**Background**

Builders of tube bending cells need an arm that takes bent brake tubes from the bender and lays them in a crate. We will sell them a floor-mounted, six-axis articulated robot arm with a tube gripper. It is chosen from a catalogue and bolted into cells of many layouts. It is a middle-priced machine: cost matters, but a stopped bender costs the user more.

**Goals**

- Carry 20 kg at the tool face, tool included, with the centre of gravity up to 80 mm ahead of that face and 80 mm off its axis.
- Reach 1,620 mm from the turning axis to the wrist centre.
- Turn at least 150° to each side, and swing half a turn at full load and reach in 2 s.
- Repeat within ±0.1 mm.
- Hold oily tubes of 5 to 6 mm without letting them turn.
- Keep its pose when power fails, and know its pose without a homing run after six months switched off.
- After a full-speed run into the end of the main turning axis, be back at work within a shift, with no large part replaced.

**Constraints**

- 150 arms a year.
- The platform has four M16 threads on a 320 mm square, and stops 204 mm from its centre at the front and on the robot's left. The fixed foot must stay within a width of 450 mm. Supply lines arrive from behind.
- Tool face to ISO 9409-1-50-4-M6.
- Three-phase 220 V, 4 kW on average over the cycle. The cell gives two switched air lines at 0.6 MPa and reads the gripper's switches. Drives and safety circuit are in the cell's cabinet.
- No more than 270 kg, lifted in by crane.
- Indoors, in oil mist and metal dust.

**Design reasoning**

**What the load does at full stretch**

The load's centre lies √(212² + 80²) = 227 mm from the J5 axis, which is 44 N m. The wrist's own weight adds about 3. With the arm level, the load hangs 1.70 m from J2: 333 N m. Link arm, elbow, forearm and wrist, estimated at 35, 31, 17 and 7 kg, add about 640. J2 must hold 970 N m.

About J1 the stretched arm has some 158 kg m² (estimate). At 150°/s that is 540 J.

**Arm and drives**

1. **Lengths.** J2 stands 150 mm out from J1, the link arm is 692 mm, and the forearm is 765 mm with a 145 mm offset. Reach is 150 + 692 + √(765² + 145²) = 1,621 mm. A link arm of 690 mm would miss the brief by 1 mm.

2. **A one-sided link arm, with the J3 motor in the elbow.** A parallel rod would let that motor and its reducer, 15 kg, sit at the shoulder. It would save 101 N m at J2, but add a rod and its bearings. J2 can carry the 101 N m, so the rod loses.

3. **Iron below, aluminium above.** Base and column are ductile iron. Link arm, elbow, forearm and wrist body are A356. J2 has 130 N m to spare, which is 11 kg more at the forearm. Upper links in iron, 2.6 times as heavy, would use that up.

4. **Bought servos and reducers.** J1 to J3 have cycloidal units whose main bearings carry the links. J4 to J6 have lighter strain wave units with crossed rollers.

| Axis | Needs, N m | Rated / peak, N m |
|---|---|---|
| J1, 0.6 s ramp | 690 | 600 / 1,700 |
| J2, held | 970 | 1,100 / 3,060 |
| J3, held | about 360 | 412 / 1,029 |
| J4, held | 47 | 76 / 216 |
| J5, held | 47 | 51 / 127 |
| J6, held | 16 | 36 / 96 |

   A size 80 reducer at J2, rated 784 N m, would fail. Each motor has a brake; J2's holds 16 × 145.61 = 2,330 N m.

5. **Joints that hold by friction.** J2's eighteen M10 screws, at 38 kN each, hold 18 × 38 × 0.15 × 62 = 6,360 N m. Their bare heads would press 358 MPa into the aluminium, so a steel ring spreads the load. J4's eight M8 bear on 20 mm washers at 96 MPa. Dowels only clock the joints.

6. **A slim wrist.** A J5 motor set straight on its reducer would stand 125 mm out beside the fork, where tubes swing. It lies across the forearm instead and drives by belt. The J6 motor lies inside the wrist body.

**Fifteen lines through turning joints**

7. **Up the middle of J1.** A rolling loop round the 410 mm disc, with 36 mm bends, needs a trough about 550 mm across; the foot may have 450. So the J1 reducer is hollow and its motor stands 105 mm behind the axis, on a 25:80 gear pair. The lines pass up a 52 mm bore.

8. **A long straight to twist in.** Cable of torsion grade ±360°/m needs 472 mm for ±170°. Grommets in the tube's foot and on a bracket stand 480 mm apart: 354°/m. J4's lines twist by about 357°/m over some 560 mm.

9. **Past J2 and J3** eleven lines run in a corrugated conduit with free loops, held by two saddles in a covered channel. The J6 motor's leads roll on a drum at J5, so they bend and don't twist.

**Running out of travel**

10. **J1 spends a pin.** A 30 mm S355 pin under the column meets a lug on the base. The drive's peak, 1,700 / 0.156 = 10.9 kN, acts 62 mm below the socket and stresses it with 255 MPa, so it stays straight. The arm's 540 J bend it by a little under 20°; the spinning rotor and gears add to that, by an angle still to be worked out. It drops into a trough and comes out through a hatch.

11. **J2, J3 and J5** meet polyurethane buffers. J4 and J6 turn through more than 360° and have no hard stop.

**Tube, memory and mounting**

12. **Gripper.** Two 16 mm cylinders close fingers with lined 90° grooves. The linings touch tubes of 3.5 to 7 mm on their flats.

13. **Pose memory.** Absolute encoders draw 0.2 mA from two lithium cells. One 2.4 Ah cell lasts 12,000 h, and diodes let the other be changed meanwhile. Notches across each joint take a gauge key, to find zero again after service.

14. **Foot.** The connector box is behind, so the foot is 404 mm wide over its locating pad. Three M12 threads in the column take eyebolts to lift the folded arm; one eyebolt alone is rated 340 kg in straight pull, or 240 kg at 45°.

**Making 150 a year**

- Base, column, link arm, elbow, forearm, wrist body and two deep covers: sand cast, since die-casting tools wouldn't pay. They need draft, 3 mm or more of stock on most cut faces, and cores for the rooms. Structural aluminium is heat-treated to T6 before machining.
- Flat covers, brackets and plates: laser-cut sheet, with no tooling.
- J1 gears: turned, hobbed, case-hardened; bores ground last.
- Shafts, pins, adapters and flanges: turned, then drilled where needed.
- Fingers and belt tensioner: sawn from bar, then drilled, with a groove milled in each finger. Cable sleeve and finger liners: cut to length.
- Battery board: etched. Cable drum: printed.
- Bought: motors, reducers, bearings, seals, belts, pulleys, buffers, conduit, connectors and gripper body.

**Assembly**

1. Fit centre gear and J1 reducer to the column, then the stop pin. Set the column on the base and screw the carrier from below. Push in the cable tube.
2. Lower in the J1 motor; fit posts and harness bracket.
3. Fit the J2 reducer, motor and buffer, then the link arm.
4. Build the elbow with its J3 and J4 drives; screw it to the link arm.
5. Set the empty wrist body in the fork and screw it to J5 from inside, through its left opening. Then fit the J6 motor, stub axle, drum and J5 belt. Screw the forearm to J4.
6. Pull in the harness with J1 and J4 at zero, lines untwisted. Grease, close the covers on silicone, fit the gripper and set the zeros.

For service, covers open on belts and plugs, and each reducer has a grease nipple and a drain. A harness change means lifting the robot onto an open stand.

**Check against the brief**

- 20 kg with offsets: met by calculation, on estimated weights. J5 is tightest, 47 of 51 N m, unless the arm grows in step with a 240 kg robot: J2 then needs some 1,060 of 1,100. Weigh the links, and lighten them if need be.
- Reach: 1,621 mm, met.
- Turning: ±170°, met. Half a turn: 180/150 + 0.6 = 1.8 s, met.
- ±0.1 mm: to be tested. The J1 gears' play alone is 0.1/80/36.75 × 1,621 = 0.06 mm; that of reducers and belts must be added before release.
- Tubes of 5 to 6 mm: met for size; grip on oily tube to be tested.
- Pose without power: met; the brakes hold more than twice the load, even in a 240 kg robot. Six months' memory: met on cell capacity, 12,000 h against 4,400.
- Run into the J1 stop: to be tested. The yielding pin slows the arm at about 25 rad/s², almost six times the 0.6 s ramp; the J4 bearing must first be worked out for that.
- Four holes on 320 mm, pads at 204 mm, foot 404 of 450 mm, tool face with four M6 on 50 mm, two air lines and 220 V motors: met. Average of 4 kW: to be measured.
- Mass: estimated at 211 kg; it may come nearer 240. Both meet 270; to be weighed.
- Oil mist and dust: to be tested.
- Price: not costed.

Weak spots, still open:

- The twist margin is under 2%, so no lower cable grade will do. The lines' life at that twist needs a test.
- Ramps must last 0.6 s when J1 to J3 start together at full reach, to spare the J4 bearing.
- Above J3 = +79° the forearm can meet the column or J2 motor, so the controller's soft limit for J3 is +79°. The buffer stands only past +86°, and doesn't prevent this if the soft limit fails. It must be moved or widened to act first.
- The conduit's loops may tighten to about R 86 at J3's end. If the conduit's maker asks for more in motion, they must be longer.
- The gripper's free lines limit J5 to −60° to +75°, and J6 to ±180°, or ±90° once J5 passes 45°. Cell builders have yet to say whether that serves them.

design.py (build123d, millimetres) builds the pieces and their assembly, and ends with product, the parts list, where each made piece names the folder of its shop programs. Its other words: bodies: what moves as one, the first standing still; joins: how the copies of a body hold; joints: a tree, each at 0 in the pose drawn; couples: gears, screws, belts and cables; cables: drawn only; order: each copy with the way it comes from, and how far; show: about six seconds of the product at work; stands: false if it is held, hung or bolted down; mounted: what a wall, door or bench holds; hosted: borne by the machine named in part_of; part_of: the larger machine; in_place: wound, tied or threaded where it sits; yearly: how many are made in a year; spec: the ratings, loads, sizes and flows of such a product; drives: what moves each axis; tools: tool points with their payload; unit: two parts of one bought reducer or screw. Part 1 of 6:

FILE: design.py
"""Six-axis articulated robot: 20 kg payload, 1,620 mm reach, with a tube gripper."""
import functools
import math

from build123d import *


# ---- Axes. In each link's frame x points forward, y to the robot's left and z up.
SHOULDER_OUT, SHOULDER_UP = 150, 480
ARM_LENGTH, ELBOW_OFFSET, FOREARM_LENGTH = 692, 145, 765
HOME = -90  # at J1 = 0 the arm points to the foot's front
POSE = {"J1": -27.5, "J2": 36.5, "J3": -49, "J4": 20, "J5": 68, "J6": 30}
LIMITS = {"J1": (-170, 170), "J2": (-100, 155), "J3": (-160, 86), "J4": (-200, 200), "J5": (-110, 135), "J6": (-360, 360)}  # J3's 86 places its buffer; the controller's soft limit is 79, as above that the forearm can meet the column or J2 motor
OVERRUN = 1.5  # degrees past either end of its range at which an axis meets its buffer

# ---- Shop sizes
STOCK, DRAFT, LEAD_IN = 3, 1.5, 0.8  # on cast faces; degrees; chamfer of a seat
EDGE_BREAK, SMALL_HOLE = 0.4, 16  # the chamfer on cut edges that a hand meets; holes under this size lie under their screws, or are countersunk
PLAY, LARGE_PLAY = 0.03, 0.08  # off a spigot's diameter, up to 80 and over
SHEET, PLATE = 3.04, 4.76
FLANK_CUT = 8  # the way that an end mill clears when it cuts a seat with its side
NOTCH, NOTCH_RUN = 6, 20  # the mastering notches: width and depth, and how far the cutter runs out
GRIP, K5, H7 = 0.02, 0.01, 0.03  # a pin's hole is so much under size; a bearing's shaft and its seat are so much over
FINE, FLOAT = 1, 0.5  # pitch of the fittings' threads; room behind a bearing's glued outer ring
PITCH = {3: 0.5, 4: 0.7, 5: 0.8, 6: 1, 8: 1.25, 10: 1.5, 12: 1.75, 14: 2, 16: 2}
CLEAR = {3: 3.4, 4: 4.5, 5: 5.5, 6: 6.6, 8: 9, 10: 11, 12: 13.5, 16: 18}
HEAD = {3: (5.5, 2.5), 4: (7, 3), 5: (8.5, 4), 6: (10, 5), 8: (13, 6), 10: (16, 8), 12: (18, 10), 16: (24, 14)}  # ISO 4762: head, key
DRILL_POINT, JIG_POINT = 140, 118
REAM_STOCK, REAM_ROOM = 0.2, 1.5  # a hole that is reamed is drilled so much smaller and deeper
UP = (Align.CENTER, Align.CENTER, Align.MIN)
WAYS = {"+X": (1, 0, 0), "-X": (-1, 0, 0), "+Y": (0, 1, 0), "-Y": (0, -1, 0), "+Z": (0, 0, 1), "-Z": (0, 0, -1)}
CENTRE = [(0, 0)]


def spigot_r(d):
    return (d - (LARGE_PLAY if d > 80 else PLAY)) / 2


def polar(r, degrees):
    return r * math.cos(math.radians(degrees)), r * math.sin(math.radians(degrees))


def ring(r, count, start=0):
    return [polar(r, start + 360 * k / count) for k in range(count)]


def corners(x, y):
    return [(x, y), (-x, y), (-x, -y), (x, -y)]


def face(way, x=0, y=0, z=0):
    """The plane of a face that looks this way. Its own x is the piece's x, or the piece's y on an end face."""
    return Plane((x, y, z), WAYS["+Y" if "X" in way else "+X"], WAYS[way])


# ---- Servo motors, with brake and absolute encoder
def servo(flange, spigot, pilot, circle, screw, shaft, shoulder, reach, key, lengths):
    return dict(flange=flange, spigot=spigot, pilot=pilot, holes=ring(circle / 2, 4, 45), screw=screw, shaft=shaft, shoulder=shoulder, reach=reach,
                key=key, plate=round(flange / 10), stator=lengths[0], brake=lengths[1], encoder=lengths[2])


MOTOR_2KW = servo(130, 110, 6, 145, 8, 22, 8, 39, (6, 22), (102, 36, 27))
MOTOR_3KW = servo(130, 110, 6, 145, 8, 22, 8, 39, (6, 22), (138, 38, 29))
MOTOR_1500W = servo(100, 95, 6, 115, 8, 19, 8, 39, (6, 22), (108, 26, 34))
MOTOR_400W = servo(60, 50, 3, 70, 4, 14, 12, 30, (5, 14), (76, 28, 21))
MOTOR_200W = servo(60, 50, 3, 70, 4, 14, 6, 30, (5, 14), (54, 28, 22))
END_SCREW = 6  # in the shafts of the three large motors
SMALL_PLUG = 8  # how far a small motor's plug stands out
ENCODER_PLUG, ENCODER_PLUG_BACK = 14, 8  # the square encoder plug of J3 to J5, and its middle behind the brake
J6_LEADS, J6_OUTLET = [(6, 3), (5, -3)], (18, 27.5)  # the J6 motor's flying leads: diameter and z; the x and y at which they leave it
FINE_CORD, THIN_CORD, THICK_CORD = 1.5, 2, 2.5  # O-rings, squeezed 20% to 25%
GROOVE = {FINE_CORD: (1.15, 2), THIN_CORD: (1.5, 2.65), THICK_CORD: (2, 3.4)}  # deep, wide

# ---- Harness: each line's diameter, and its place in the grommets
LINES = {"J1 power": 10, "J2 power": 12, "J3 power": 8, "J4 power": 6, "J5 power": 6, "J6 power": 6, "J1 encoder": 6, "J2 encoder": 6, "J3 encoder": 5, "J4 encoder": 5,
         "J5 encoder": 5, "J6 encoder": 5, "jaw switches": 4, "first hose": 4, "second hose": 4}
IN_CONDUIT = dict(zip(("J3 power", "J5 power", "J6 power", "J4 power", "J4 encoder", "J5 encoder", "J6 encoder", "jaw switches", "first hose", "second hose", "J3 encoder"), CENTRE + ring(12, 10)))
BUNDLE_Y = -7.5  # the middle of the conduit's lines where they leave the J1 tube
IN_J1_TUBE = {name: (x, BUNDLE_Y + y) for name, (x, y) in IN_CONDUIT.items()}
IN_J1_TUBE |= {name: polar(16.5, 38 + 36 * k) for k, name in enumerate(("J2 power", "J2 encoder", "J1 power", "J1 encoder"))}
IN_SLEEVE = dict(zip(("J5 encoder", "first hose", "second hose", "J5 power", "J6 power", "J6 encoder", "jaw switches"), ring(8.2, 7)))
TORSION_GRADE = 360  # degrees a metre, each way, for which all lines are bought
SQUEEZE, BEAD = 0.2, 2  # a grommet is so much larger all round than its hole, and its own holes so much smaller than the lines; the bead at each end

# ---- Reducers; z = 0 is the seat of the case's flange, +z the output side, but the input side in WAVE_25
RV_100C = dict(flange=(250, 24), spigot=(199, 16), nose=(199, 40), carrier=(176, 48), back=24, bore=72, case=ring(116.5, 14, 180 / 14), case_screw=10, out=ring(68, 9), out_screw=12, seal=110, dowel=[])
RV_125N = dict(flange=(221, 24), spigot=(186, 14), nose=(182, 44), carrier=(160, 56), back=14, bore=38, case=ring(102, 16), case_screw=10, out=ring(62, 18), out_screw=10, seal=90, dowel=[polar(73, 10)])
RV_40E = dict(flange=(190, 22), spigot=(160, 14), nose=(156, 36), carrier=(128, 48), back=14, bore=34, case=ring(87.5, 16, 11.25), case_screw=8, out=ring(48, 8), out_screw=10, seal=60, dowel=[polar(52, 22.5)])
CARRIER_THREAD, GREASE_BEHIND = 24, 14.6  # the grease ways open just behind the case
DOWEL, DOWEL_HOLE, DOWEL_SLOT, CLAMP_RING_WIDE = (8, 20), 12, 1, 20  # at the link arm's hubs
DRAIN_PLUG, DRAIN_PITCH = (14, 8), 1.5  # thread and length
MOTOR_BEHIND, INPUT_END = 40, 30  # at J2 and J3: the motor's face behind the seat, the input gear's end ahead of it
# Strain wave units. race: where the crossed roller bearing begins; out: the output's diameter, root and face; cam: the wave generator's diameter and ends
WAVE_32 = dict(flange=(156, 10), spigot=(120, 24), hub=100, race=2, out=(134, 11, 40), cam=(78, -12, 2), case=ring(72.5, 12, 15), case_screw=5, holes=ring(60, 8, 22.5), out_screw=8, thread=22)
WAVE_25 = dict(flange=(107, 12), spigot=(86, 9), hub=68, race=-7, out=(63, -9.5, -12.5), cam=(61, 3, 13), case=ring(48, 10), case_screw=5, holes=ring(21, 8, 22.5), out_screw=8, thread=12)
WAVE_20 = dict(flange=(92, 20), spigot=(66, 5), hub=56, race=12, out=(66, 21, 34), cam=(49, -4, 6), case=ring(39.5, 4, 12) + ring(39.5, 4, -12), case_screw=4, holes=ring(23, 8, 22.5), out_screw=4, thread=12)
J4_SEAL, J5_SEAL = (50, 62, 7), (18, 30, 5)  # lip seals on the wave generators' shafts: both ends at J4, the pulley's end at J5
J4_PORT_R, J4_PORT_ANGLES, PORT_RING = 68, (270, 120), 6  # grease goes in and out through the case's flange, past an O-ring of this bore
J4_PORTS = [polar(J4_PORT_R, angle) for angle in J4_PORT_ANGLES]
J5_COVER, J5_PORTS, J5_PILOT = (86, 16, 22), ring(37, 2, 180), (20, 5)  # the input cover: diameter, inside, outside; its nipple and drain; the output's H7 recess
J6_SEAL_Z, J6_MOTOR_RING, J6_NIPPLE, J6_NOTCH = -2.5, 54, 210, 225  # the O-rings on the case's spigot and under the motor's flange; degrees
J4_DOWEL_AT, J5_DOWEL, J5_DOWEL_AT, J6_DOWEL, J6_DOWEL_AT = (58, 0), (5, 12), (26, 0), (4, 30), (-38, 0)

# ---- Base
FOOT, FOOT_HIGH, ANCHORS, ANCHOR_SEAT, ANCHOR_LONG = 400, 24, corners(160, 160), 17, 40
LOCATING_PAD, LOCATING_FACE = 78, 204  # the pads at the foot's front and side, which are milled and go against the platform's stops
DRUM_R, DRUM_TOP, DRUM_WALL = 197, 172, 9
DECK_UNDER, DECK_TOP, HUB_UNDER, J1_SEAT, DRAIN, DECK_DRAINS = 59, 70, 52, 76, 6, corners(130, 75)
BOX_WIDE, BOX_BACK, BOX_TOP, BOX_WALL = 180, 290, 166, 9
PANEL_Z, PANEL, PANEL_WINDOW, PANEL_SCREWS = 81, (168, 154), (138, 116), corners(50, 70) + [(77, 0), (-77, 0)]
PLUG_WIDE, LEVER_WIDE, PLUG_PITCH = 43, 57, 72  # size B housings, bare and over their levers, which are worked at the short ends
LEVER_OUT, LATCH_PIN, LATCH_IN, LATCH_Z = 15, 6, 13, 34  # how far a lever stands past the housing's end; the hood's pins, from that end and from the panel
POWER_PLUG = dict(at=(0, PLUG_PITCH / 2), cutout=(112, 36), screws=corners(65, 16), long=120, gland=36)  # heavy-duty housing, size 24B
SIGNAL_PLUG = dict(at=(24, -PLUG_PITCH / 2), cutout=(65, 36), screws=corners(41.5, 16), long=73, gland=27)  # size 10B
AIR_INLETS = [(-58, -46), (-58, -24)]
INSERT, GRIP_FRAME, UNION_LONG = 14, 36, 18  # how far the connector's terminals, its cable grip and an air union reach in
LID_Y, LID, LID_WINDOW, LID_SCREWS = 246, (164, 82), (132, 58), corners(74, 32)
BOARD, BOARD_THICK, BOARD_HOLES, BOARD_PLUG_X, STANDOFF = (124, 52), 1.6, corners(57, 21), 44, 10
CELL_PLUS, HOLDER_HOLES = (3, 9.25), [(-2.75, -6), (-49.23, 6)]  # AA holders: where the plus pin lies, and their fixing holes from there
EARTH_Y, EARTH_Z = 205, 95  # the seat of the earth lug, in the connector box
TUBE_D, TUBE_BORE, TUBE_PILOT, TUBE_FLANGE, TUBE_TOP, TUBE_SCREWS = 60, 52, 62, (84, 6), 204, ring(36.5, 4, 45)
TUBE_SEAL_Z = 10  # its O-ring, over the flange
TUBE_BUSH, TUBE_GRIP = (58, 48), (55, 65)  # collar and bore of the rubber in its ends; z from, to, where the grommet in its foot grips the lines
TUBE_FOOT = HUB_UNDER - TUBE_FLANGE[1]
J1_DRAIN_ANGLE, J1_DRAIN_R, J1_DRAIN_Z, J1_DRAIN_BORE, J1_DRAIN_BOSS = 140, 49, 63, 12.5, 22  # the old grease's way from under the carrier to the drum's back
STOP_R, STOP_LUG, STOP_LUG_TOP = 156, (18, 58), 100
STOP_PIN_D, STOP_SEAT, STOP_SOCKET, STOP_OVERHANG, STOP_SET_SCREW, STOP_EAR = 30, 150, 36, 74, 14, 24
J1_BUFFER = (32, 22, 26)  # polyurethane: outside, bore, length
# At J1 = -90 the pin stands behind a hatch in the drum. With its set screw slack it drops into a trough in the deck and comes out sideways, bent or straight
STOP_HATCH, STOP_HATCH_FACE, TROUGH_FLOOR, TROUGH_END, TROUGH_WALL = 64, 194, 33, 134, 8
STOP_COVER, STOP_COVER_Z, STOP_COVER_SCREWS = (100, 142), 100, corners(43, 56)
J1_NOTCH = -110  # degrees from the arm, beside the hatch

# ---- Column
DISC_R, DISC_LIP, DISC_UNDER, DISC_TOP = 205, 176, 184, 197
LIP_WALL = 9  # thinner than the disc, so that their corner is no heavy place
J1_CASE_SEAT = J1_SEAT + RV_100C["carrier"][1]
MODULE, PINION_TEETH, GEAR_TEETH, BACKLASH = 2, 25, 80, 0.1  # the backlash is the pair's, half off each gear
J1_MOTOR_X, J1_MOTOR_SEAT = -MODULE * (PINION_TEETH + GEAR_TEETH) / 2, 203
GEAR_Z, GEAR_WIDE, GEAR_BORE, GEAR_SCREWS, PINION_Z, PINION_WIDE = 157, 16, 70, ring(45, 6), 155, 20
GEAR_BEARING, GEAR_BEARING_Z, J1_SEAL = (70, 90, 10), 176, (60, 75, 8)  # 6814
GEAR_ROOM_TOP, BRACKET_SEAT, BRACKET_POST, BRACKET_SCREWS = 181, 208, 340, [polar(59, a) for a in (-30, 40)]
BRACKET = [(-35, -32, 28), (65, -45, 12), (58, 55, 12), (-35, 29, 28)]  # x, y, corner radius
BRACKET_Z, GROMMET_NOSE = BRACKET_SEAT + BRACKET_POST, 3  # its underside, and how far its grommet stands out there
# The harness rises on the J1 axis behind the J2 motor, and turns over above the grommet: where the turns begin, and where they come down beside the bracket.
# All of J1's twist is taken in the straight under them
TURN_OVER_Z, DROPS = BRACKET_Z + 9, {"conduit": (-28, -70), "J1 power": (-68, -18), "J1 encoder": (-57, -18), "J2 encoder": (20, 58)}
WRAP_D, WRAP_FOOT = 32, 380  # the sleeve that binds the conduit's lines on their way down, and its lower end
TUB_TOP, TUB_WALL, TUB_DRAINS = 307, 12, [(124, 62), (-112, 96), (126, -56)]
RIM_WIDE, RIM_THICK, TUB_BLEND = 26, 10, 8  # the broad rim of the front and left walls; where the walls meet the disc
FRONT_RIBS = [(158, 6), (145, -92)]  # two short round ribs at the foot of the front wall
BLOCK_AT, BLOCK = (-52, 147), (106, 52)  # the hollow lifting block on the left wall
BLOCK_ROOF, BLOCK_EYE = 14, 28  # its roof, and the length of its room that lies under the eye
EYES, EYE_THREAD, EYE_BOSS = [(116, 114), (-85, 147), (-110, -176)], (12, 23), (40, 32)  # for three DIN 580 eyebolts, with which the folded robot is lifted
# The tub's outline at each height: z, front left x, front middle x, front right x, left y, right y, rear x, the rear left corner's x and y
TUB = [(190, 142, 164, 126, 141, -152, -192, -128, 62), (255, 139, 162, 141, 138, -150, -190, -160, 100), (320, 136, 163, 184, 135, -148, -188, -172, 118),
       (390, 133, 172, 238, 132, -146, -186, -172, 118), (460, 130, 186, 270, 129, -144, -184, -172, 116)]
TUB_RIM = [(20, TUB_TOP), (-40, 368), (-70, 452)]  # y, z: the front wall sweeps up to the barrel
BARREL_R, HOOD_Y, ROOF_Y, BARREL_Y, J2_SEAT = 130, -70, -90, -153, -125
J2_MOTOR_SEAT = J2_SEAT + MOTOR_BEHIND
# The J2 stop: a thick polyurethane ring on a braced post, which both flanks of the arm meet. 15 mm of squash, at 75 kN, take the 440 J of a run at full speed
J2_BUFFER, J2_POST, J2_BUFFER_SEAT, POST_RIB = (110, 50, 40), (84, 64), -204, 14  # outside, bore, length; the post's diameter at its root and under the ring
POST_ROOT, POST_BACKING = -140, 17  # y of the post's root in the wall, and the height of the boss behind it
J2_STOP = polar(197, 90 - (sum(LIMITS["J2"]) / 2 + 180))  # x, z from the axis: midway in the arc that the arm doesn't sweep
J2_STOP_X, J2_STOP_Z = SHOULDER_OUT + J2_STOP[0], SHOULDER_UP + J2_STOP[1]
CONDUIT_D, CONDUIT_START, GLAND_BORE, GLAND_SCREWS, GLAND_LONG = 42.5, (-35, 240), 38, corners(23, 23), 30
GLAND_FLANGE, GLAND_WAY = 6, 34  # the fitting's flange, and its bore for the grommet
CORRUGATION, HOLDING_RIB = 6, (1.5, 2)  # the conduit's pitch; the ribs of fittings and saddles that lie in its grooves, high and wide

# ---- Link arm, along its z
ARM_INNER, ARM_OUTER, ARM_THIN, ARM_HUMP = -205, -308, -255, (40, 205, 530, 670)  # the hump: z where it rises, levels, falls and ends
ARM_HUB_R, ARM_HALF, ARM_WALL, HUB_BLEND = 125, 97, 9, 16
ARM_HUBS = (BARREL_Y - 3, -137)  # y of the two hubs' rims
HUB_WALL, HUB_WEB, ARM_SLOTS = 24, 10, [(20, 230), (20, 520)]
J2_HATCH, J3_HATCH = (150, 178, ring(82, 6)), (122, 150, ring(68, 6))  # opening, cover, screws
CHANNEL_WIDE, CHANNEL_FLOOR, HATCH_Y, CHANNEL_COVER_Y = 88, ARM_THIN - 1, ARM_THIN - 2, ARM_OUTER - 1  # for the conduit
CHANNEL_COVER, CHANNEL_Z, CHANNEL_SCREWS = (160, 296), 370, corners(66, 132) + corners(66, 44)
SADDLES_Z, SADDLE_SCREWS, SADDLE_THICK, SADDLE_LONG, SADDLE_HIGH = (280, 460), [(-32, 0), (32, 0)], 8, 22, 25  # its feet, its length and the conduit's height in it
CHANNEL_MOUTH = 96  # the cover is cut back so wide as far as the saddles, so that the conduit's loops meet no sheet edge
J3_LUG, J3_NOTCH_R = (24, 36), 103  # a lug on the elbow hub brings the arm's mastering notch out to the elbow's
STRIKE_POSTS = [(-88, 125), (88, 125)]  # solid behind the flanks, where they meet the J2 buffer

# ---- Elbow
ELBOW_FRONT, ELBOW_REAR, ELBOW_BACK, ELBOW_FAR, ELBOW_R = 200, -120, -194, -130, 90
ELBOW_SHOULDER, ELBOW_BELLY, ELBOW_CHIN, ELBOW_WALL = 201, 116, [(128, 4), (158, 34), (205, 48)], 8
ELBOW_PADS, PAD_HALF, PAD_TOP, PAD_HOLES = [(55, 155), (-60, -25)], 38, 236, [(66, -26), (66, 26)]
J3_SEAT = -104
J3_MOTOR_SEAT = J3_SEAT + MOTOR_BEHIND
J3_MOTOR_BOSS = (140, 200)  # across its face and its root: it widens into the reducer's seat, which feeds it as it freezes
SIDE_COVER_TOP, SIDE_OPENING, SIDE_SCREWS = 102, 170, [(186, 62), (0, 94), (-101, 0), (0, -101)]
ENTRY_BOX, ENTRY_Y = (40, 199.5, 64, 180), -200  # x from, to, z from, to
ENTRY_GUSSET = 26  # fills the box's lower front corner, through which the thick front wall is fed as it freezes
BULGE_REAR, BULGE_UNDER, BULGE_Y = -92, 124, -150  # on the right side, from the box back along the J4 motor
CONDUIT_END, GLAND_Y = (170, 146), -193  # sunk, so that the link arm clears the fitting with the buffer squashed by half
# The J3 stop: a polyurethane ring on a steel pin in a deep socket. 10 mm of squash, at 30 kN, take the 105 J of a run at full speed
J3_BUFFER, J3_SOCKET, J3_PIN_HEAD = (76, STOP_PIN_D, 42), 40, (44, 4)
J3_STOP = polar(164, 90 + sum(LIMITS["J3"]) / 2)
# The tunnel that shuts the J4 shaft off from the leads: r, x along its inside
TUNNEL, TUNNEL_WALL = [(24.5, -115), (24.5, 125), (62, 172), (62, 182)], 6
REAR_COVER_BOTTOM, REAR_SCREWS = 62, [(77, 75), (-20, 75), (-117, 75), (62, 192), (-44, 209)]  # y, z
J4_BELT, J5_BELT = 85.4, 268.5  # centre distances of the 335 and 700 mm belts
J4_BEARING, J4_SHAFT, J4_SHAFT_FRONT, SLEEVE = (40, 52, 7), (42, 34), 170, (28, 25)  # 6808; tubes
# The 6808 takes the wave generator's thrust both ways: its inner ring lies between the shaft's shoulder and a snap ring
SNAP_RING, SNAP_RING_GAP, SNAP_GROOVE = (2.3, 1.5), 6, (39, 1.6)  # WR 40, which has no lugs to rub the outer ring: high, thick; its groove: across, wide
JUNCTION_AT, JUNCTION_WINDOW, JUNCTION_SCREWS, JUNCTION_ENDS = (58, 135), (32, 56), [(0, -34), (0, 34)], (-20, 14)  # the forearm's plugs in the rear wall: y, z
DOG = {4: (2.5, 2), 5: (3.5, 2.5)}  # ISO 4028: the point's diameter and length
J4_GREASE_X, J4_NIPPLE_Z = 190, 42  # the J4 grease ways in the front wall, and the nipple under the chin
# The forearm's lines are gripped behind the sleeve and again in the forearm, each grip on two posts
GRIP_POST, GRIP_HOLE, GRIP_PLATE, GRIP_POSTS = 35, 28, (40, 98), [(0, -42), (0, 42)]
LINE_CLAMP, LINE_CLAMP_X, LINE_CLAMP_POSTS = (16, 56, 21), 418, [(0, -20), (0, 20)]  # each half: along the lines, across them, high
LINE_CLAMP_SEAT = -LINE_CLAMP[2] - GRIP_POST

# ---- Belt stages, 5M; z from the face that the motor plate lies on
SMALL_PULLEY, LARGE_PULLEY, PULLEY_Z, PULLEY_WIDE, BELT_WIDE = 25, 40, 12, 18, 15
MOTOR_PLATE, PLATE_SCREWS, MOTOR_WINDOW = (64, 92), corners(20, 38.5), (70 + SMALL_PLUG, 64)
TENSIONER, TENSIONER_AT, TENSIONER_SCREWS = (10, 24, 8), 47, [(0, -7.5), (0, 7.5)]
SPANNER_ROOM, SPANNER_DEEP = (30, 28), 6  # in the web behind the tensioner, for the locknut's 7 mm spanner and the jack screw's key

# ---- Forearm
J4_FACE = ELBOW_FRONT + WAVE_32["out"][2]
NECK_FLANGE_R, NECK_START, NECK_R, RIB, NECK_LIP = 84, 256, 49, 12, (9, 5)  # the lip round the screws: thick, high
# The J4 screws, 24 kN each, bear on hardened washers and milled pads with 96 MPa; friction holds 1,700 N m against the drive's 216
J4_WASHER, J4_BOSS = (20, 8.4, 4), 24
J4_SCREW_SEAT = NECK_START + NECK_LIP[1] + 1  # the pads stand just over the lip, so that an end mill's side reaches them
FOREARM_R, FOREARM_REAR, FOREARM_LEFT, FOREARM_RIGHT, FORK_HALF = 66, 445, 92, -86, 48
POCKET_R, WEB_Y, J5_SEAT = 52, -69, -58
CROTCH = [(677, 70), (692, 11, 20), (607, -70)]
J5_BUFFER, J5_BUFFER_ALONG = (20, 40, 18), 72  # two polyurethane pads in the crotch, which the J6 adapter meets so far from the J5 axis
COVER_SPAN, COVER_X, COVER_SCREW_R = FOREARM_LENGTH - FOREARM_REAR, (FOREARM_LENGTH + FOREARM_REAR) / 2, 59
COVER_SCREWS = [(COVER_SPAN * (k / 3 - 0.5), side * COVER_SCREW_R) for side in (1, -1) for k in range(4)] + [(end * (COVER_SPAN / 2 + COVER_SCREW_R), 0) for end in (1, -1)]
BELT_COVER_HIGH, BELT_COVER_BULGE, BELT_COVER_SEAT = 19, 23, 12
TOP_PAD, TOP_PAD_X, TOP_PAD_Z, TOOL_SOCKET = (62, 92), 592, 75, (0, 7)
AIR_OUTLETS, SPARE_OUTLETS = [(10, 30), (-10, 30)], [(10, -20), (-10, -20)]
J5_MOTOR_X = FOREARM_LENGTH - J5_BELT
J5_BEARING, J5_BEARING_Y, STUB_BORE, STUB_CUP, STUB_FLOOR, STUB_SCREWS = (80, 100, 10), 56, 22, 54, 9, ring(34.5, 4, 45)  # 6816
J5_NOTCH_R = 56  # the floor of the forearm's mastering notch, 5 under the wrist's rim
# The J6 leads come out of the stub axle, wind on a drum and roll in a loop under the side cover, so that J5 bends them and doesn't twist them
LEAD_BEND, LEAD_STRAIGHT, LEAD_SLOT, DRUM_FLANGE, DRUM_HIGH, DRUM_SCREWS = 18, 12, 6, (92, 3), 19, ring(31, 2)
LEAD_R = math.hypot(LEAD_BEND, LEAD_STRAIGHT) + LEAD_BEND  # where the bend in the drum runs into its rim
PLUG_BLOCK, PLUG_BLOCK_AT, PLUG_BLOCK_Y, PLUG_BLOCK_SCREWS, PLUG_WAY, LOOP_Z = (56, 44), (684, -27), 66, [(19, -12), (19, 12)], 30, -43

# ---- Wrist and tool, along x from the J5 axis
WRIST_R, WRIST_HALF, WRIST_NOSE, WRIST_PILOT, J6_SEAT = 62, 45.5, 64, 86, 84
# The wrist's right wall is screwed to the J5 output from inside, through an opening in its left wall, before the J6 motor goes in.
# The screws, 14 kN each, bear on a steel flange whose spigot centres both; friction holds 350 N m against the drive's 127
WRIST_ROOM, WRIST_OPENING, WRIST_WEB, J5_FLANGE_THICK = 63, 58, 7, 2.5
J5_DOWEL_HOLE = J5_DOWEL[1] - WRIST_WEB + 0.3  # in the output; the dowel is a slip fit, and lies captive just under the flange
J6_FACE, FLANGE_FACE, FLANGE_D = J6_SEAT + WAVE_20["out"][2], 132, 78
ISO_SPIGOT, ISO_RECESS, ISO_HOLES, ISO_PIN = 63, 31.5, ring(25, 4, 45), [(25, 0)]  # ISO 9409-1-50-4-M6
ADAPTER_THICK, EXTENSION_D, EXTENSION_LONG, EXTENSION_FLANGE, EXTENSION_SCREWS = 12, 50, 78, 8, ring(32, 4, 22.5)
GRIPPER_X = FLANGE_FACE + ADAPTER_THICK + EXTENSION_LONG
GRIPPER_SCREWS, GRIPPER_LONG, JAW_LONG = corners(10, 17), 36, 6
FINGER, FINGER_GAP, FINGER_SCREWS = (18, 24, 20), 6, [(0, -7), (0, 7)]
TIE, TIE_AT = (10, 24), (668, 10, 147)  # the sleeve that binds the gripper's three lines, over the forearm
VEE_DEEP, VEE_Z, LINER = 4.6, 13, (5, 1.5)  # the groove for the tube, and its polyurethane liner: leg and wall

# ---- Machined features. Each cuts the piece being built, and is noted in FEATURES for the machine's program.
FEATURES = []


def spun(points):
    """A solid of revolution about z from (r, z) points."""
    return Solid.revolve(Face(Wire.make_polygon([(r, 0, z) for r, z in points])), 360, Axis.Z)


def rod(d, z0, z1, d1=None):
    return spun([(0, z0), (d / 2, z0), ((d1 or d) / 2, z1), (0, z1)])


def tube(d, bore, z0, z1):
    return spun([(bore / 2, z0), (d / 2, z0), (d / 2, z1), (bore / 2, z1)])


def put(plane, solid, spots=CENTRE, mode=Mode.ADD):
    add([solid.moved(plane.location * Pos(x, y)) for x, y in spots], mode=mode)


def take(plane, solid, spots=CENTRE):
    put(plane, solid, spots, Mode.SUBTRACT)


def rounded(points):
    """A polygon from (x, y) or (x, y, corner radius) points."""
    outline = Face(Wire.make_polygon([p[:2] for p in points]))
    for x, y, r in (p for p in points if len(p) == 3):
        outline = outline.fillet_2d(r, [outline.vertices().sort_by_distance((x, y, 0))[0]])
    return outline if outline.normal_at().Z > 0 else -outline


def oblong(w, h, r):
    return rounded([(x, y, r) for x, y in corners(w / 2, h / 2)])


def stadium(span, r):
    a = span / 2
    return Face(Wire([Edge.make_line((-a, -r), (a, -r)), Edge.make_three_point_arc((a, -r), (a + r, 0), (a, r)),
                      Edge.make_line((a, r), (-a, r)), Edge.make_three_point_arc((-a, r), (-a - r, 0), (-a, -r))]))


def prism(outline, high, taper=0):
    """An outline raised along z; with a taper, it narrows by that angle."""
    return Solid.extrude_taper(outline, (0, 0, high), taper) if taper else Solid.extrude(outline, (0, 0, high))


def point(d, angle=DRILL_POINT):
    return d / 2 / math.tan(math.radians(angle / 2))


def skim(name, plane, w, h, stock=STOCK):
    """A flat face, w by h, open at both ends."""
    FEATURES.append(dict(kind="skim", name=name, plane=plane, w=w, h=h, stock=stock))
    take(plane, Solid.make_box(w + 40, h, stock + 1, Plane((-w / 2 - 20, -h / 2, 0))))


def pocket(name, plane, outline, stock=STOCK, rim=None):
    """A flat floor inside an outline; rim: how far in from the outline there is metal to cut."""
    FEATURES.append(dict(kind="pocket", name=name, plane=plane, outline=outline, stock=stock, rim=rim))
    take(plane, prism(outline, stock))


def seat(name, plane, d, depth, cast=0, fit=False):
    """A round recess that ends on the plane, cut from a hole of diameter cast; a fit has a lead-in."""
    FEATURES.append(dict(kind="seat", name=name, plane=plane, d=d, depth=depth, cast=cast, fit=fit))
    top = [(d / 2, depth - LEAD_IN), (d / 2 + LEAD_IN, depth)] if fit else [(d / 2, depth)]
    take(plane, spun([(0, 0), (d / 2, 0), *top, (0, depth)]))


def socket(name, plane, d, depth):
    """A deep bored hole in solid metal, with a flat floor and a lead-in."""
    FEATURES.append(dict(kind="socket", name=name, plane=plane, spots=CENTRE, d=d, depth=depth))
    take(plane, spun([(0, -depth), (d / 2, -depth), (d / 2, -LEAD_IN), (d / 2 + LEAD_IN, 0), (0, 0)]))


def mouth(name, plane, d):
    """A lead-in for an O-ring, on a bore that is cut from its other end."""
    FEATURES.append(dict(kind="mouth", name=name, plane=plane, d=d))
    take(plane, rod(d, -LEAD_IN, 0, d + 2 * LEAD_IN))


def spigot(name, plane, d, high, outside):
    """A pilot that stands on the plane, cleared all round to the diameter outside."""
    FEATURES.append(dict(kind="spigot", name=name, plane=plane, d=d, high=high, outside=outside))
    take(plane, spun([(d / 2, 0), (outside / 2, 0), (outside / 2, high), (d / 2 - LEAD_IN, high), (d / 2, high - LEAD_IN)]))


def drill(name, plane, spots, d, depth, counter=None, ream=False, angle=DRILL_POINT):
    """Holes; counter: diameter and depth of a counterbore."""
    FEATURES.append(dict(kind="drill", name=name, plane=plane, spots=spots, d=d, depth=depth, counter=counter, ream=ream))
    top = [(counter[0] / 2, 0), (counter[0] / 2, -counter[1]), (d / 2, -counter[1])] if counter else [(d / 2, 0)]
    end = [((d - REAM_STOCK) / 2, -depth), ((d - REAM_STOCK) / 2, -depth - REAM_ROOM)] if ream else []
    r, z = [(d / 2, -depth), *end][-1]
    take(plane, spun([(0, 0), *top, (d / 2, -depth), *end, (0, z - point(2 * r, angle))]), spots)


def counterbore(name, plane, spots, d, depth):
    FEATURES.append(dict(kind="counterbore", name=name, plane=plane, spots=spots, d=d, depth=depth))
    take(plane, rod(d, -depth, 0), spots)


def countersink(name, plane, spots, d):
    """Breaks the mouths of holes of this diameter."""
    tip = d / 2 + EDGE_BREAK
    FEATURES.append(dict(kind="countersink", name=name, plane=plane, spots=spots, depth=tip))
    take(plane, spun([(0, -tip), (tip + 2, 2), (0, 2)]), spots)


def flank(name, plane, run, high):
    """An upright seat that looks along the plane's x. It begins at the origin, in the open, and runs so far along the plane's y."""
    FEATURES.append(dict(kind="flank", name=name, plane=plane, run=run, high=high))
    take(plane, prism(stadium(abs(run), FLANK_CUT / 2).rotate(Axis.Z, 90), high), [(FLANK_CUT / 2, run / 2)])


def face_groove(name, plane, bore, cord):
    """The groove for an O-ring that seals a flange."""
    (deep, wide), mean = GROOVE[cord], bore + cord
    FEATURES.append(dict(kind="face_groove", name=name, plane=plane, d=mean, depth=deep))
    take(plane, tube(mean + wide, mean - wide, -deep, 0))


def tap(name, plane, spots, d, depth, angle=DRILL_POINT, pitch=None):
    """Tapped holes, drilled two pitches deeper than the thread."""
    pitch = pitch or PITCH[d]
    core, deep = round(d - pitch + 0.01, 1), depth + 2 * pitch
    FEATURES.append(dict(kind="tap", name=name, plane=plane, spots=spots, d=d, pitch=pitch, depth=depth, core=core, deep=deep))
    take(plane, spun([(0, 0), (d / 2, 0), (d / 2, -depth), (core / 2, -depth), (core / 2, -deep), (0, -deep - point(core, angle))]), spots)


def grease_ports(joint, nipple, vent, deep, vent_deep=None):
    """Two ways into a reducer's grease room on the motor's side: the nipple, and a vent for the air at the first fill.
    With the vent shut, new grease drives the old through the reducer and out at the drain plug on its output side."""
    tap(f"{joint} grease nipple", nipple, CENTRE, 6, 9, JIG_POINT)
    tap(f"{joint} vent plug", vent, CENTRE, 8, 10, JIG_POINT, FINE)
    for port, depth in ((nipple, deep), (vent, vent_deep or deep)):
        drill(f"{joint} grease way", port, CENTRE, 4, depth, angle=JIG_POINT)


def notch(joint, plane, r, degrees, deep=NOTCH):
    """One of two notches across a joint's seam, which take one gauge key when the axis is at zero. It begins r from the plane's origin and opens outward."""
    start, outward = (plane.from_local_coords(polar(v, degrees)) for v in (r, r + 1))
    end = Plane(start, outward - start, plane.z_dir)
    FEATURES.append(dict(kind="notch", name=f"{joint} mastering notch", plane=end, depth=deep))
    take(end.offset(-deep), prism(stadium(NOTCH_RUN, NOTCH / 2), deep + 1), [(NOTCH_RUN / 2, 0)])


def on_round_wall(x, y, z, r, degrees):
    """The plane that touches a wall which is round about an axis along y."""
    u, w = polar(1, degrees)
    return Plane((x + r * u, y, z + r * w), WAYS["+Y"], (u, 0, w))


def o_ring_groove(spigot_d, cord, z):
    deep, wide = GROOVE[cord]
    take(Plane.XY, tube(spigot_d + 1, spigot_d - 2 * deep, z - wide / 2, z + wide / 2))


def vee(name, plane, long, depth):
    """A 90 degree groove along the plane's x."""
    FEATURES.append(dict(kind="vee", name=name, plane=plane, long=long, depth=depth))
    take(plane, Solid.extrude(Face(Wire.make_polygon([(-long, -depth, 0), (-long, depth, 0), (-long, 0, -depth)])), (2 * long, 0, 0)))


def break_edges(name, piece, plane):
    """Chamfers the square outside edges of the piece's faces in this plane."""
    faces, square = piece.faces(), []
    beside = [(edge, side) for side in faces for edge in side.edges() if abs(plane.to_local_coords(edge @ 0.5).Z) < 0.01]
    for flat in faces.filter_by(plane).filter_by(lambda f: abs(plane.to_local_coords(f.center()).Z) < 0.01 and f.normal_at().dot(plane.z_dir) > 0):
        for edge in flat.edges().filter_by(lambda e: not (e.is_closed and e.length < math.pi * SMALL_HOLE)):
            outward = (edge % 0.5).cross(plane.z_dir)
            if any(side.normal_at(edge @ 0.5).dot(outward) > 0.85 for shared, side in beside if shared == edge):
                square.append(edge)
    FEATURES.append(dict(kind="edge_break", name=name, plane=plane, edges=square))
    chamfer(square, EDGE_BREAK)


def chamfered(points):
    """A turned section from (r, z) or (r, z, chamfer) points."""
    out = []
    for k, p in enumerate(points):
        if len(p) == 2:
            out.append(p)
            continue
        for q in (points[k - 1], points[(k + 1) % len(points)]):
            share = p[2] / math.dist(p[:2], q[:2])
            out.append((p[0] + (q[0] - p[0]) * share, p[1] + (q[1] - p[1]) * share))
    return out


def turn(points):
    with BuildSketch(Plane.XZ) as section:
        add(rounded(chamfered(points)))
    revolve(section.sketch, Axis.Z)


def blend(edges, *radii):
    """Rounds cast edges with the largest of these radii that they take."""
    for r in radii:
        try:
            return fillet(edges, r)
        except ValueError:
            continue


def at_level(part, axis, value):
    return part.edges().filter_by(lambda e: all(abs(tuple(e.position_at(t))[axis] - value) < 0.01 for t in (0, 0.4, 1)))


# ---- Base
J1_DRAIN = Plane((*polar(DRUM_R, J1_DRAIN_ANGLE), J1_DRAIN_Z), WAYS["+Z"], (*polar(1, J1_DRAIN_ANGLE), 0))


def stop_trough(wall, top):
    """The stop pin's way out, open upward and through the drum; with a wall, the metal round it."""
    long = FOOT / 2
    return prism(oblong(long + 2 * wall, STOP_HATCH + 2 * wall, 6 + wall), top - TROUGH_FLOOR + wall, -1).moved(Pos(-TROUGH_END - long / 2, 0, TROUGH_FLOOR - wall))


def base_drum_room():
    """What the core leaves free under the deck and in the connector box."""
    with BuildPart() as room:
        put(Plane.XY, rod(2 * (DRUM_R - DRUM_WALL), -STOCK, DECK_UNDER, 2 * (DRUM_R - DRUM_WALL - 2)))
        take(Plane.XY, rod(200, HUB_UNDER - STOCK, DECK_UNDER, 210))
        with Locations((0, 0, 30)), PolarLocations(150, 6):
            Box(104, 10, 40, align=UP, mode=Mode.SUBTRACT)
        put(Plane.XY, rod(TUBE_PILOT - 2 * STOCK, 0, J1_SEAT + 10))
        put(face("+Z", 0, 200, -STOCK), prism(oblong(110, 70, 10), DECK_UNDER - 2))
        take(face("+Z", 0, STOP_R, DECK_UNDER - 10), prism(oblong(90, STOP_LUG[1], 10), 12))  # backs the lug of the J1 stop
        take(J1_DRAIN, rod(J1_DRAIN_BOSS, 95 - DRUM_R, 0))
        add(stop_trough(TROUGH_WALL, DECK_TOP), mode=Mode.SUBTRACT)
        put(face("+Z", 0, (DRUM_R + 2 + BOX_BACK - 12) / 2, -STOCK), prism(oblong(BOX_WIDE - 2 * BOX_WALL - 6, BOX_BACK - 14 - DRUM_R, 10), BOX_TOP - 9))
        take(face("+Y", z=EARTH_Z), rod(20, DRUM_R, EARTH_Y + STOCK, 17))
        put(face("+Y", 0, BOX_BACK - 20, PANEL_Z), prism(oblong(*PANEL_WINDOW, 10), 30))
        put(face("+Z", 0, LID_Y, BOX_TOP - 20), prism(oblong(*LID_WINDOW, 4), 30))
    return room.part


def base_outside():
    with BuildPart() as body:
        put(face("+Z", z=-STOCK), prism(oblong(FOOT, FOOT, 18), FOOT_HIGH + STOCK, 2))
        blend(at_level(body, 2, FOOT_HIGH), 4)
        for angle in (-90, 0):  # locating pads at the front and on one side
            put(Plane.XY.rotated((0, 0, angle)), prism(oblong(30, LOCATING_PAD, 4), FOOT_HIGH + STOCK - 4, 2).moved(Pos(LOCATING_FACE + STOCK - 15, 0, -STOCK)))
        turn([(0, 10), (DRUM_R + 2, 10), (DRUM_R + 2, FOOT_HIGH + 1), (DRUM_R, FOOT_HIGH + 7), (DRUM_R - 3, DRUM_TOP, 2), (0, DRUM_TOP)])
        put(face("+Z", 0, (150 + BOX_BACK + 6) / 2, -STOCK), prism(oblong(BOX_WIDE + 4, BOX_BACK + 6 - 150, 10), BOX_TOP + 2 * STOCK, 1.2))
        put(face("+Z", 13 - DRUM_R, 0, 10), prism(oblong(29.6, STOP_COVER[0] + 8, 3), DRUM_TOP - 10, 1))  # the pad of the stop pin's hatch
        # the well for the reducer, with its boss and the lug of the J1 stop
        take(Plane.XY, spun([(0, J1_SEAT + STOCK), (84, J1_SEAT + STOCK), (85, J1_SEAT + 5 + STOCK), (99, J1_SEAT + 5 + STOCK), (102, DECK_TOP), (DRUM_R - 16, DECK_TOP),
                             (DRUM_R - 11, DECK_TOP + 5), (DRUM_R - 9, DRUM_TOP), (0, DRUM_TOP)]))
        put(face("+Z", 0, STOP_R + 4, DECK_TOP - 1), prism(oblong(*STOP_LUG, 4), STOP_LUG_TOP + 1 - DECK_TOP, DRAFT))
        put(J1_DRAIN, rod(J1_DRAIN_BOSS, 95 - DRUM_R, -8))
        add(stop_trough(0, DRUM_TOP + 1), mode=Mode.SUBTRACT)
    return body.part


def base_casting():
    return base_outside().cut(base_drum_room())

def make_base():
    with BuildPart() as base:
        add(base_casting())
        drill("drains", face("+Z", z=DECK_TOP), DECK_DRAINS, DRAIN, DECK_TOP - DECK_UNDER + 1)
        skim("sole", face("-Z", 0, 45, 0), 440, 530)
        drill("anchor bolts", face("-Z"), ANCHORS, CLEAR[16], FOOT_HIGH + 1)
        pocket("side locating pad", face("-Z", LOCATING_FACE + 11, 0, FOOT_HIGH - 3), oblong(22, LOCATING_PAD + 46, 10), FOOT_HIGH - 2)
        pocket("front locating pad", face("-Z", 0, -LOCATING_FACE - 11, FOOT_HIGH - 3), oblong(LOCATING_PAD + 46, 22, 10), FOOT_HIGH - 2)
        under = face("-Z", z=HUB_UNDER)
        seat("hub underside", under, 170, STOCK + 1, TUBE_PILOT - 2 * STOCK)
        mouth("cable tube pilot", under, TUBE_PILOT)
        tap("cable tube screws", under, TUBE_SCREWS, 4, 11)
        seat("hub top", face("+Z", z=J1_SEAT + 5), 208, STOCK + 1, 160)
        seat("J1 carrier seat", face("+Z", z=J1_SEAT), RV_100C["carrier"][0], 5, TUBE_PILOT - 2 * STOCK, fit=True)
        seat("cable tube pilot", face("+Z", z=HUB_UNDER - STOCK - 1), TUBE_PILOT, J1_SEAT - HUB_UNDER + STOCK + 1, TUBE_PILOT - 2 * STOCK, fit=True)
        drill("J1 carrier screws", face("+Z", z=J1_SEAT), RV_100C["out"], CLEAR[12], J1_SEAT - HUB_UNDER + STOCK + 1)
        drill("grease way under the carrier", face("+Z", z=J1_SEAT), [polar(J1_DRAIN_R, J1_DRAIN_ANGLE)], 8, J1_SEAT - J1_DRAIN_Z)
        tap("J1 drain plug", J1_DRAIN, CENTRE, DRAIN_PLUG[0], DRAIN_PLUG[1] + 4, JIG_POINT, DRAIN_PITCH)
        drill("J1 drain way", J1_DRAIN, CENTRE, J1_DRAIN_BORE, DRUM_R - J1_DRAIN_R + 1, angle=JIG_POINT)
        for x, y in ANCHORS:
            seat("seat of an anchor bolt", face("+Z", x, y, ANCHOR_SEAT), 26, FOOT_HIGH - ANCHOR_SEAT + 1, CLEAR[16])
        lid = face("+Z", 0, LID_Y, BOX_TOP)
        pocket("lid seat", face("+Z", 0, LID_Y + 7, BOX_TOP), oblong(BOX_WIDE + 24, LID[1] + 20, 12), STOCK + 1)
        tap("lid screws", lid, LID_SCREWS, 4, 10)
        panel = face("+Y", 0, BOX_BACK, PANEL_Z)
        skim("panel seat", panel, BOX_WIDE + 10, BOX_TOP + 14, 2 * STOCK)
        tap("panel screws", panel, PANEL_SCREWS, 5, 15)
        earth = face("+Y", 0, EARTH_Y, EARTH_Z)
        seat("earth lug", earth, 36, STOCK + 1)
        tap("earth screw", earth, CENTRE, 6, 11)
        hatch = face("-X", -STOP_HATCH_FACE, 0, STOP_COVER_Z)
        skim("hatch seat", face("-X", -STOP_HATCH_FACE, 0, STOP_COVER_Z + 2), STOP_COVER[0], STOP_COVER[1] + 6, 5)
        tap("hatch screws", hatch, STOP_COVER_SCREWS, 4, 15)
        for name, plane in (("sole", face("-Z")), ("step beside the lid", lid.offset(STOCK)), ("lid seat", lid), ("panel seat", panel), ("hatch seat", hatch),
                            ("tops of the locating pads", face("+Z", z=FOOT_HIGH - 4))):
            break_edges(name, base, plane)
        notch("J1", face("+Z", z=DRUM_TOP), DRUM_R - 9, HOME + J1_NOTCH)
    return base.part


def flat_piece(outline, thick):
    put(Plane.XY, prism(outline, thick))


def cut_holes(spots, d):
    take(Plane.XY, rod(d, -1, 10), spots)


def break_sheet_edges(cover):
    """Both sides of a cover that is too long for the tumbler."""
    break_edges("underside", cover, face("-Z"))
    break_edges("upper side", cover, face("+Z", z=SHEET))


PLUG_HOLES = [(plug["at"][0] + x, plug["at"][1] + y) for plug in (POWER_PLUG, SIGNAL_PLUG) for x, y in plug["screws"]]


def make_connector_panel():
    with BuildPart() as panel:
        flat_piece(oblong(*PANEL, 6), PLATE)
        cut_holes(PANEL_SCREWS, CLEAR[5])
        for plug in (POWER_PLUG, SIGNAL_PLUG):
            take(Plane.XY, prism(oblong(*plug["cutout"], 3), PLATE), [plug["at"]])
        tap("connector screws", face("+Z", z=PLATE), PLUG_HOLES, 4, PLATE + 1.5)
        tap("air inlets", face("+Z", z=PLATE), AIR_INLETS, 12, PLATE + 2.5, pitch=FINE)
    return panel.part


def make_battery_lid():
    with BuildPart() as lid:
        flat_piece(oblong(*LID, 6), SHEET)
        cut_holes(LID_SCREWS, CLEAR[4])
        cut_holes(BOARD_HOLES, CLEAR[3])
    return lid.part


def make_stop_pin_cover():
    with BuildPart() as cover:
        flat_piece(oblong(*STOP_COVER, 6), SHEET)
        cut_holes(STOP_COVER_SCREWS, CLEAR[4])
        cut_holes([(0, STOP_COVER_Z - TROUGH_FLOOR - DRAIN / 2)], DRAIN)
    return cover.part


def make_battery_board():
    with BuildPart() as board:
        flat_piece(oblong(*BOARD, 3), BOARD_THICK)
        cut_holes(BOARD_HOLES, 3.2)
        cut_holes([(CELL_PLUS[0] + x, side * CELL_PLUS[1] + y) for x, y in HOLDER_HOLES for side in (1, -1)], 2.64)
    return board.part


TUBE_LONG = TUBE_TOP - HUB_UNDER
CABLE_TUBE = [(TUBE_BORE / 2, -TUBE_FLANGE[1], 1.5), (TUBE_FLANGE[0] / 2, -TUBE_FLANGE[1], 0.5), (TUBE_FLANGE[0] / 2, 0, 0.5), (spigot_r(TUBE_PILOT), 0),
              (spigot_r(TUBE_PILOT), 23, 0.5), (TUBE_D / 2, 23), (TUBE_D / 2, TUBE_LONG, 1.5), (TUBE_BORE / 2, TUBE_LONG, 1.5)]


def make_cable_tube():
    with BuildPart() as piece:
        turn(CABLE_TUBE)
        o_ring_groove(TUBE_PILOT, THIN_CORD, TUBE_SEAL_Z)
        drill("screws", face("-Z", z=-TUBE_FLANGE[1]), TUBE_SCREWS, CLEAR[4], TUBE_FLANGE[1] + 0.5)
    return piece.part


# ---- Column
def tub_section(row, wall=0):
    z, left_x, middle_x, right_x, left, right, rear, corner_x, corner_y = row
    w = wall
    front = [(right_x - w, right + w), ((right_x + middle_x) / 2 + 9 - w * 1.1, -55), (middle_x - w, 45), (left_x - w, left - w - 3 * bool(w))]
    back = [(corner_x + w / 2, left - w - 3 * bool(w)), (rear + w * 1.3, corner_y - w / 2), (rear + w * 1.3, -68 + w / 2), (-122 + w / 2, right + w)]
    run = [front[-1], *back, front[0]]
    edges = [Edge.make_spline([(x, y, z) for x, y in front], parameters=[0, 1, 2, 3])] + [Edge.make_line((*a, z), (*b, z)) for a, b in zip(run, run[1:])]
    return Wire(edges)


def column_back(inset=0):
    """All that lies behind and above the barrel's sloping back."""
    line = [(-260, TUB_TOP - inset), (-95 + inset / 2, TUB_TOP - inset, 40), (32 + inset, 470), (32 + inset, 700), (-260, 700)]
    return prism(rounded(line), 400).moved(face("-Y", y=200).location)


def over_the_rim(start):
    """All that lies over the rim of the front and left walls, from this x forward."""
    with BuildSketch(face("+X", start)) as rim:
        with BuildLine():
            ThreePointArc(*TUB_RIM)
            Polyline(TUB_RIM[-1], (HOOD_Y, 700), (200, 700), (200, TUB_TOP), TUB_RIM[0])
        make_face()
    return Solid.extrude(rim.sketch.face(), (450, 0, 0))


def column_outside():
    shoulder = face("+Y", SHOULDER_OUT, 0, SHOULDER_UP)
    with BuildPart() as body:
        add(Solid.make_loft([tub_section(row) for row in TUB]))
        blend(body.edges().filter_by(lambda e: e.bounding_box().size.Z > 200), 7, 4)
        add(column_back(), mode=Mode.SUBTRACT)
        add(over_the_rim(-50), mode=Mode.SUBTRACT)
        take(face("+X", -100, HOOD_Y + 150, TUB_TOP + 150), Solid.make_box(300, 300, 60, Plane((-150, -150, 0))))
        with BuildPart(mode=Mode.PRIVATE) as barrel:
            put(shoulder, rod(2 * BARREL_R, BARREL_Y - STOCK, HOOD_Y + 2))
            blend(at_level(barrel, 1, HOOD_Y + 2), 7)
        add(barrel.part)
        with BuildPart(mode=Mode.PRIVATE) as disc:
            turn([(0, DISC_LIP), (DISC_R - 0.3, DISC_LIP), (DISC_R, DISC_UNDER), (DISC_R - 0.6, DISC_TOP), (0, DISC_TOP)])
            blend(at_level(disc, 2, DISC_TOP), 5)
            take(Plane.XY, rod(2 * (DISC_R - LIP_WALL), DISC_LIP, DISC_UNDER, 2 * (DISC_R - LIP_WALL - 1)))
        add(disc.part)
        with BuildPart(mode=Mode.PRIVATE) as foot:  # the blend between the walls and the disc
            add(Solid.make_loft([tub_section((DISC_TOP + rise, *TUB[0][1:]), -TUB_BLEND * out) for rise, out in ((-1, 1), (TUB_BLEND / 4, 0.4), (TUB_BLEND, -0.2))]))
            put(Plane.XY, rod(2 * DISC_R - 10, DISC_UNDER, TUB_TOP), mode=Mode.INTERSECT)
        add(foot.part)
        with BuildPart(mode=Mode.PRIVATE) as block:
            put(face("+Z", *BLOCK_AT, DISC_TOP - 2), prism(oblong(*BLOCK, 6), TUB_TOP + 2 - DISC_TOP, DRAFT))
            blend(at_level(block, 2, TUB_TOP), 4)
        add(block.part)
        put(face("+Z", z=DISC_TOP - 2), rod(30, 0, 70, 12), FRONT_RIBS)
        # the pot over the reducer, with the pinion's bulge and the ear for the J1 stop pin
        low = J1_CASE_SEAT - STOCK
        put(Plane.XY, rod(254, low, DISC_UNDER + 1, 258))
        put(Plane.XY, rod(84, low + 14, DISC_UNDER + 1, 88), [(J1_MOTOR_X, 0)])
        put(face("-Z", STOP_R - STOP_EAR / 2, 0, DISC_UNDER + 1), prism(oblong(3 * STOP_EAR + 1, 70, 20), DISC_UNDER + 1 - STOP_SEAT + STOCK, DRAFT))
        # the post of the J2 buffer, braced down to the disc and back to the right-hand eye
        root, (d, end) = POST_ROOT, (J2_BUFFER[1] + 2 * STOCK, J2_BUFFER[2] + STOCK - J2_BUFFER_SEAT)
        put(face("-Y", J2_STOP_X, 0, J2_STOP_Z), spun([(0, -root), (J2_POST[0] / 2, -root), (J2_POST[1] / 2, STOCK - J2_BUFFER_SEAT), (d / 2, STOCK - J2_BUFFER_SEAT), (d / 2, end), (0, end)]))
        eye_x, eye_y = EYES[-1]
        brace = [(root, DISC_TOP - 1), (root, J2_STOP_Z), (eye_y - 16, J2_STOP_Z), (eye_y - 6, DISC_TOP - 1)]
        put(face("+X", J2_STOP_X - POST_RIB / 2), prism(rounded(brace), POST_RIB))
        shelf = [(eye_x - 22, root + 10), (J2_STOP_X, root), (J2_STOP_X, eye_y - 21), (eye_x - 22, eye_y - 21, 21)]
        put(face("+Z", z=TUB_TOP - POST_RIB), prism(rounded(shelf), POST_RIB))
        put(face("-Y", CONDUIT_START[0], -144, CONDUIT_START[1]), prism(oblong(66, 66, 8), -BARREL_Y - 144 + STOCK))
    return body.part


def column_rooms():
    """The tub with the hollow under the barrel, the gear room in the pot, and the barrel's bores."""
    shoulder = face("+Y", SHOULDER_OUT, 0, SHOULDER_UP)
    with BuildPart() as tub_room:
        add(Solid.make_loft([tub_section(row, TUB_WALL) for row in TUB]))
        blend(tub_room.edges().filter_by(lambda e: e.bounding_box().size.Z > 200), 8, 4)
        split(bisect_by=Plane.XY.offset(DISC_TOP))
        add(column_back(TUB_WALL).intersect(Solid.make_box(400, 200, 600, Plane((-300, ROOF_Y - 200, 150)))), mode=Mode.SUBTRACT)
        take(shoulder, rod(2 * BARREL_R - 4, -200, HOOD_Y + 4))
        add(over_the_rim(BLOCK_AT[0] - BLOCK[0] / 2).moved(Pos(0, -RIM_THICK / 2, -RIM_THICK)).cut(Solid.make_loft([tub_section(row, RIM_WIDE) for row in TUB])), mode=Mode.SUBTRACT)
        in_block = face("+Z", BLOCK_AT[0], BLOCK_AT[1] - TUB_WALL, DISC_TOP)  # the block's roof is thick only round its eye
        put(in_block, prism(oblong(BLOCK[0] - 2 * TUB_WALL, BLOCK[1], 6), TUB_TOP - EYE_BOSS[1] - DISC_TOP, DRAFT))
        put(in_block, prism(oblong(BLOCK[0] - 2 * TUB_WALL - BLOCK_EYE, BLOCK[1], 6), TUB_TOP - BLOCK_ROOF - DISC_TOP, DRAFT), [(BLOCK_EYE / 2, 0)])
    with BuildPart() as gear_room:
        turn([(0, J1_CASE_SEAT - STOCK), (96.5, J1_CASE_SEAT - STOCK), (96.5, 152), (114, 156), (114, GEAR_ROOM_TOP, 4), (56, GEAR_ROOM_TOP), (54, GEAR_BEARING_Z - STOCK),
              (34, GEAR_BEARING_Z - STOCK), (34, J1_MOTOR_SEAT + 10), (0, J1_MOTOR_SEAT + 10)])
        put(Plane.XY, rod(66, 150, J1_MOTOR_SEAT + 10), [(J1_MOTOR_X, 0)])
    with BuildPart() as bores:
        put(shoulder, spun([(0, BARREL_Y - STOCK), (108.5, BARREL_Y - STOCK), (108.5, J2_SEAT - STOCK), (90, J2_SEAT - STOCK), (90, J2_SEAT + 17), (52, J2_SEAT + 17),
                            (52, J2_MOTOR_SEAT + STOCK), (94, J2_MOTOR_SEAT + STOCK), (96, HOOD_Y + 40), (0, HOOD_Y + 40)]))
        put(face("-Y", CONDUIT_START[0], -130, CONDUIT_START[1]), rod(GLAND_BORE, 0, 40))
    return tub_room.part, gear_room.part, bores.part


def column_casting():
    tub_room, gear_room, bores = column_rooms()
    with BuildPart() as casting:
        add(column_outside())
        add(tub_room, mode=Mode.SUBTRACT)
        put(face("+Z", J1_MOTOR_X, 0, DISC_TOP - 1), prism(oblong(128, 128, 10), J1_MOTOR_SEAT + STOCK + 1 - DISC_TOP, 3))
        put(Plane.XY, rod(100, DISC_TOP - 1, J1_MOTOR_SEAT - 1, 94))
        put(Plane.XY, rod(24, DISC_TOP - 1, BRACKET_SEAT + STOCK, 22), BRACKET_SCREWS)
        put(face("+Y", J2_STOP_X, POST_ROOT, J2_STOP_Z), rod(124, 0, POST_BACKING, 84))  # backs the J2 buffer's post, which is hollow at its root
        take(face("-Y", J2_STOP_X, -120, J2_STOP_Z), rod(54, 0, 68, 32))
        put(face("+Z", z=TUB_TOP), spun([(0, -EYE_BOSS[1]), (12, -EYE_BOSS[1]), (EYE_BOSS[0] / 2, -5), (15, -5), (15, STOCK), (0, STOCK)]), EYES)
        add([gear_room, bores], mode=Mode.SUBTRACT)
    return casting.part


GREASE_J1 = [face("+Z", x, y, DISC_TOP) for x, y in ((-10, -78), (-20, 95))]
GREASE_J2 = [on_round_wall(SHOULDER_OUT, J2_SEAT + GREASE_BEHIND, SHOULDER_UP, BARREL_R, angle) for angle in (-11.25, 168.75)]  # between two case screws

J1_STOP_SCREW = face("+X", STOP_R + STOP_EAR + 0.5, 0, STOP_SEAT + STOP_SET_SCREW)
